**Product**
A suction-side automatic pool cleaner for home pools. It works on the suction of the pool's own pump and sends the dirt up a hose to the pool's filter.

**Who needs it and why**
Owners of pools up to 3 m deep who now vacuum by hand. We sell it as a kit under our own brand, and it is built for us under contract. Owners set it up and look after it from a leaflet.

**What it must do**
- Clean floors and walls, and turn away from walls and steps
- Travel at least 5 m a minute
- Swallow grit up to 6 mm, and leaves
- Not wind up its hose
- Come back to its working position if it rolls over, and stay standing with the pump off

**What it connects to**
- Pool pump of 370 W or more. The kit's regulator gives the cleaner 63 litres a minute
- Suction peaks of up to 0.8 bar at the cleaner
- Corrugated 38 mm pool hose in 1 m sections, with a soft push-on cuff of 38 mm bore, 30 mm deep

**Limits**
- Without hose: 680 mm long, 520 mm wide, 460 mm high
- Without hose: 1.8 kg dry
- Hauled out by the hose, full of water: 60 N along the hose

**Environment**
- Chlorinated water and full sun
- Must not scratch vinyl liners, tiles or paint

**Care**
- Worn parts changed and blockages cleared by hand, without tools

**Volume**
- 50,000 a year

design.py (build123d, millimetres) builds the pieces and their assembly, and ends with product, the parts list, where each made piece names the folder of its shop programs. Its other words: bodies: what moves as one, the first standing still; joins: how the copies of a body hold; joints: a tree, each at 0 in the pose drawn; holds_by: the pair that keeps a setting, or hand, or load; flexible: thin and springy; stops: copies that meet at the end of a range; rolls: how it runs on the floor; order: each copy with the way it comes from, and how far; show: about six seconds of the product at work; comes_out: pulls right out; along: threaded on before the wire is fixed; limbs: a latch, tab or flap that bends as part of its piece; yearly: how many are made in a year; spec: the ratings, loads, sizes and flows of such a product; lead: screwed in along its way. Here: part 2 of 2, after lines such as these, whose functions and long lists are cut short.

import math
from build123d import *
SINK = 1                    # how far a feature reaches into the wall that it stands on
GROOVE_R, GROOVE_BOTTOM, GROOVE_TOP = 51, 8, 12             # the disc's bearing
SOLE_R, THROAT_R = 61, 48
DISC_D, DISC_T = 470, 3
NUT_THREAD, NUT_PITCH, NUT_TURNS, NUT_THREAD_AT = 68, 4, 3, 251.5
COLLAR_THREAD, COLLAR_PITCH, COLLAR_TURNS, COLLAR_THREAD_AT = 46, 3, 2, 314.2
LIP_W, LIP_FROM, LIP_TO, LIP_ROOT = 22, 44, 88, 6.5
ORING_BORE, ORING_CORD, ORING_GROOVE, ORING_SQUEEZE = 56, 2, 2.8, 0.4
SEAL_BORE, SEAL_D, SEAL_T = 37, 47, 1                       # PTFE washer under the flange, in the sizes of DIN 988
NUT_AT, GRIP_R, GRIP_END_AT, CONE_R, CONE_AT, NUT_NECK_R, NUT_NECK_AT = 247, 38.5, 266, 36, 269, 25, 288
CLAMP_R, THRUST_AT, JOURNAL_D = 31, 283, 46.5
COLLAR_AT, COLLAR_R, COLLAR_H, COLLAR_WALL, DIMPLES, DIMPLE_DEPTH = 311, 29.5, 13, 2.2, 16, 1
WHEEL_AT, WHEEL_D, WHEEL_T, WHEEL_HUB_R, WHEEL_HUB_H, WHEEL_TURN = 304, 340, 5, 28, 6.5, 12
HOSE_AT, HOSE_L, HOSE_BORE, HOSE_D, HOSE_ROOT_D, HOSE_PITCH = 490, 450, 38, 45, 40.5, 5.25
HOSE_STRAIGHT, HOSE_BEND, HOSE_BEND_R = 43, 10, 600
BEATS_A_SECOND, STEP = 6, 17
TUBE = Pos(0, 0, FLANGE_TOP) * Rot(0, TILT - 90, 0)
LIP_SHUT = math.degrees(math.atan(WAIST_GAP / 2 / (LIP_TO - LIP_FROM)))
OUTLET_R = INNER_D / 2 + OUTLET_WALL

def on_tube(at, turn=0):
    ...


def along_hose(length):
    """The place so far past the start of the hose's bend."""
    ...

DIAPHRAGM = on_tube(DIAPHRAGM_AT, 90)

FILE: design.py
UP_TUBE, DOWN_TUBE = list(Plane(TUBE).z_dir), list(-Plane(TUBE).z_dir)
BLUE, WHITE = "#1c6fe0 plastic", "white plastic"


def station(at):
    return list(on_tube(at).position)


def lip(name, side):
    """One flat side of the diaphragm's waist, which bends in until it meets the other, and out as it reopens."""
    near, far = sorted((side * SINK, side * OUTLET_R))
    return {"name": name, "of": "Diaphragm-1", "box": [[-LIP_W / 2, near, LIP_FROM], [LIP_W / 2, far, LIP_TO]],
            "at": list((DIAPHRAGM * Pos(0, side * LIP_ROOT, LIP_FROM)).position), "axis": [0, side, 0], "range": [-LIP_SHUT, LIP_SHUT]}


def half_beat(n, shut):
    """As the waist shuts, the cleaner jolts on and the disc creeps round. The wheel spins and the hose untwists meanwhile."""
    half = 2 * n - shut
    return {"move": {"upper lip": LIP_SHUT * shut, "lower lip": LIP_SHUT * shut, "roll": STEP * n, "disc": 6 * n, "wheel": 6 * half,
                     "swivel": round(95 * math.sin(math.radians(5 * half)))}, "seconds": 0.5 / BEATS_A_SECOND, "steady": True}


product = {
    "name": "Suction-side automatic pool cleaner",
    "yearly": 50000,
    # What the sun reaches is UV-stabilised, and the acetal is a copolymer, for the chlorine; the plain grades are named
    "pieces": {
        "Body": {"folder": "body", "material": "ABS", "finish": BLUE},
        "Float shell": {"folder": "float_shell", "material": "ABS", "finish": WHITE},
        "Float lid": {"folder": "float_lid", "material": "ABS", "finish": WHITE},
        "Weight": {"folder": "weight", "material": "mild steel S235", "finish": "zinc steel"},
        "Weight cap": {"folder": "weight_cap", "material": "ABS", "finish": BLUE},
        "Inlet plate": {"folder": "inlet_plate", "material": "acetal (POM)", "finish": "#14307a plastic"},
        "Diaphragm": {"folder": "diaphragm", "material": "silicone", "finish": "#d9dd6a plastic"},
        "Retaining ring": {"folder": "retaining_ring", "material": "PP", "finish": WHITE},
        "Inner pipe": {"folder": "inner_pipe", "material": "PP", "finish": WHITE},
        "Pipe locator": {"folder": "pipe_locator", "material": "acetal (POM)", "finish": WHITE},
        "O-ring": {"bought": f"ORING {ORING_BORE}x{ORING_CORD}", "material": "rubber EPDM"},
        "Seal washer": {"bought": f"PTFE flat washer {SEAL_BORE} x {SEAL_D} x {SEAL_T}", "material": "PTFE", "finish": WHITE},
        "Outer pipe": {"folder": "outer_pipe", "material": "ABS", "finish": BLUE},
        "Thrust washer": {"folder": "thrust_washer", "material": "acetal (POM)", "finish": WHITE},
        "Hand nut": {"folder": "hand_nut", "material": "PP", "finish": WHITE},
        "Deflector wheel": {"folder": "deflector_wheel", "material": "HDPE", "finish": "#3570dc plastic"},
        "Wheel collar": {"folder": "wheel_collar", "material": "PP", "finish": WHITE},
        "Foot pad": {"folder": "foot_pad", "material": "TPU", "finish": WHITE},
        "Disc": {"folder": "disc", "material": "TPU", "finish": "#2683ea plastic"},
        "Hose": {"bought": "corrugated pool hose 38 mm with push-on cuff", "material": "EVA", "finish": WHITE, "grams": 110, "flexible": True},
    },
    # The swivel's two washers float, and the hose bends freely
    "bodies": {"head": ["Body-1"], "disc": ["Disc-1"], "nut": ["Hand nut-1"], "collar": ["Wheel collar-1"],
               "swivel": ["Outer pipe-1", "Thrust washer-1", "Hose-1"], "wheel": ["Deflector wheel-1"]},
    "joins": [
        # Solvent welds on a snug lap
        ["Float lid-1", "Float shell-1", "weld"], ["Weight cap-1", "Body-1", "weld"],
        ["Inlet plate-1", "Body-1", "snap"],
        # The rubber's ribs are squeezed in the plate's mouth, and its outlet is stretched over the pipe's bead
        ["Diaphragm-1", "Inlet plate-1", "press"], ["Diaphragm-1", "Inner pipe-1", "press"], ["Retaining ring-1", "Diaphragm-1", "press"],
        ["Hose-1", "Outer pipe-1", "press"],
    ],
    # There is no motor, cable, board or sensor. The supply is the pool's pump of 370 W or more, of whose flow the regulator
    # sends 63 litres a minute through the cleaner; switching it off is the stop.
    "joints": [
        {"name": "disc", "type": "hinge", "on": "head", "moves": "disc", "at": [0, 0, GROOVE_BOTTOM], "axis": [0, 0, 1]},
        {"name": "swivel", "type": "hinge", "on": "nut", "moves": "swivel", "at": station(THRUST_AT), "axis": UP_TUBE},
        {"name": "wheel", "type": "hinge", "on": "nut", "moves": "wheel", "at": station(WHEEL_AT), "axis": UP_TUBE},
        # These two are tight at work; the owner undoes them by hand
        {"name": "hand nut", "type": "screw", "on": "head", "moves": "nut", "at": station(NUT_AT), "axis": UP_TUBE, "pitch": NUT_PITCH,
         "range": [0, 360 * NUT_TURNS], "comes_out": True, "holds_by": ["Hand nut-1", "Pipe locator-1"]},
        {"name": "collar", "type": "screw", "on": "nut", "moves": "collar", "at": station(COLLAR_AT), "axis": UP_TUBE, "pitch": COLLAR_PITCH,
         "range": [0, 360 * COLLAR_TURNS], "comes_out": True, "holds_by": ["Wheel collar-1", "Hand nut-1"]},
    ],
    "stops": [{"joint": "hand nut", "at": 0, "between": ["Hand nut-1", "Pipe locator-1"]},
              {"joint": "collar", "at": 0, "between": ["Wheel collar-1", "Hand nut-1"]}],
    "limbs": [lip("lower lip", 1), lip("upper lip", -1)],
    # It has no road wheels: it slides along the floor on its foot and disc, a step at each beat, on a path that wanders
    "rolls": {"along": [-1, 0, 0], "wheels": []},
    "order": [
        {"put": ["Body-1"]},
        {"put": ["Weight-1"], "from": [0, 1, 0], "travel": 50},
        {"put": ["Weight cap-1"], "from": [0, 1, 0], "travel": 20},
        {"put": ["Float shell-1"], "from": [0, -1, 0], "travel": 30},
        {"put": ["Float lid-1"], "from": [0, 1, 0], "travel": 30},
        {"group": "locator", "steps": [{"put": ["Pipe locator-1"]}, {"put": ["O-ring-1"], "from": DOWN_TUBE, "travel": 25}]},
        {"put": ["@locator"], "from": UP_TUBE, "travel": 30},
        {"put": ["Seal washer-1"], "from": UP_TUBE, "travel": 20},
        {"put": ["Outer pipe-1"], "from": UP_TUBE, "travel": 250},
        {"put": ["Thrust washer-1"], "from": UP_TUBE, "travel": 250},
        {"put": ["Hand nut-1"], "from": UP_TUBE, "travel": 280, "lead": NUT_PITCH, "at": station(NUT_AT)},
        {"put": ["Deflector wheel-1"], "from": UP_TUBE, "travel": 220},
        {"put": ["Wheel collar-1"], "from": UP_TUBE, "travel": 220, "lead": COLLAR_PITCH, "at": station(COLLAR_AT)},
        # On the bench the diaphragm is drawn through the plate, outlet first, until its flange seats; its soft waist rounds on the way
        {"group": "cassette", "steps": [{"put": ["Inlet plate-1"]},
                                        {"put": ["Diaphragm-1"], "from": DOWN_TUBE, "travel": 200},
                                        {"put": ["Retaining ring-1"], "from": UP_TUBE, "travel": 30},
                                        {"put": ["Inner pipe-1"], "from": UP_TUBE, "travel": 40}]},
        {"put": ["@cassette"], "from": DOWN_TUBE, "travel": 580},
        # Foot and disc are stretched on, one side first, and peel off together to change the diaphragm
        {"put": ["Foot pad-1"], "from": [0, 0, -1], "travel": 40},
        {"put": ["Disc-1"], "from": [0, 0, -1], "travel": 40},
        {"put": ["Hose-1"], "from": UP_TUBE, "travel": 40},
    ],
    "spec": {
        "size": [None, DISC_D, None],       # length and height depend on how much hose is drawn
        "grams": 1610,
        "loads": [{"on": "Outer pipe-1", "newtons": 60, "way": UP_TUBE, "at": station(HOSE_AT)}],       # hauled out by the hose, full of water
        # The pressure is suction, at the peak of a beat. The way is measured from the floor outside the sole, for a grain of 6 mm
        "flows": [{"of": "water", "bar": 0.8, "in": [SOLE_R + GROOVE_BOTTOM, 0, GROOVE_BOTTOM / 2], "bore": 6,
                   "out": list((on_tube(HOSE_AT) * along_hose(HOSE_L - HOSE_STRAIGHT - HOSE_PITCH)).position)}],
    },
    "show": [half_beat(n + 1, shut) for n in range(6 * BEATS_A_SECOND) for shut in (1, 0)],
}
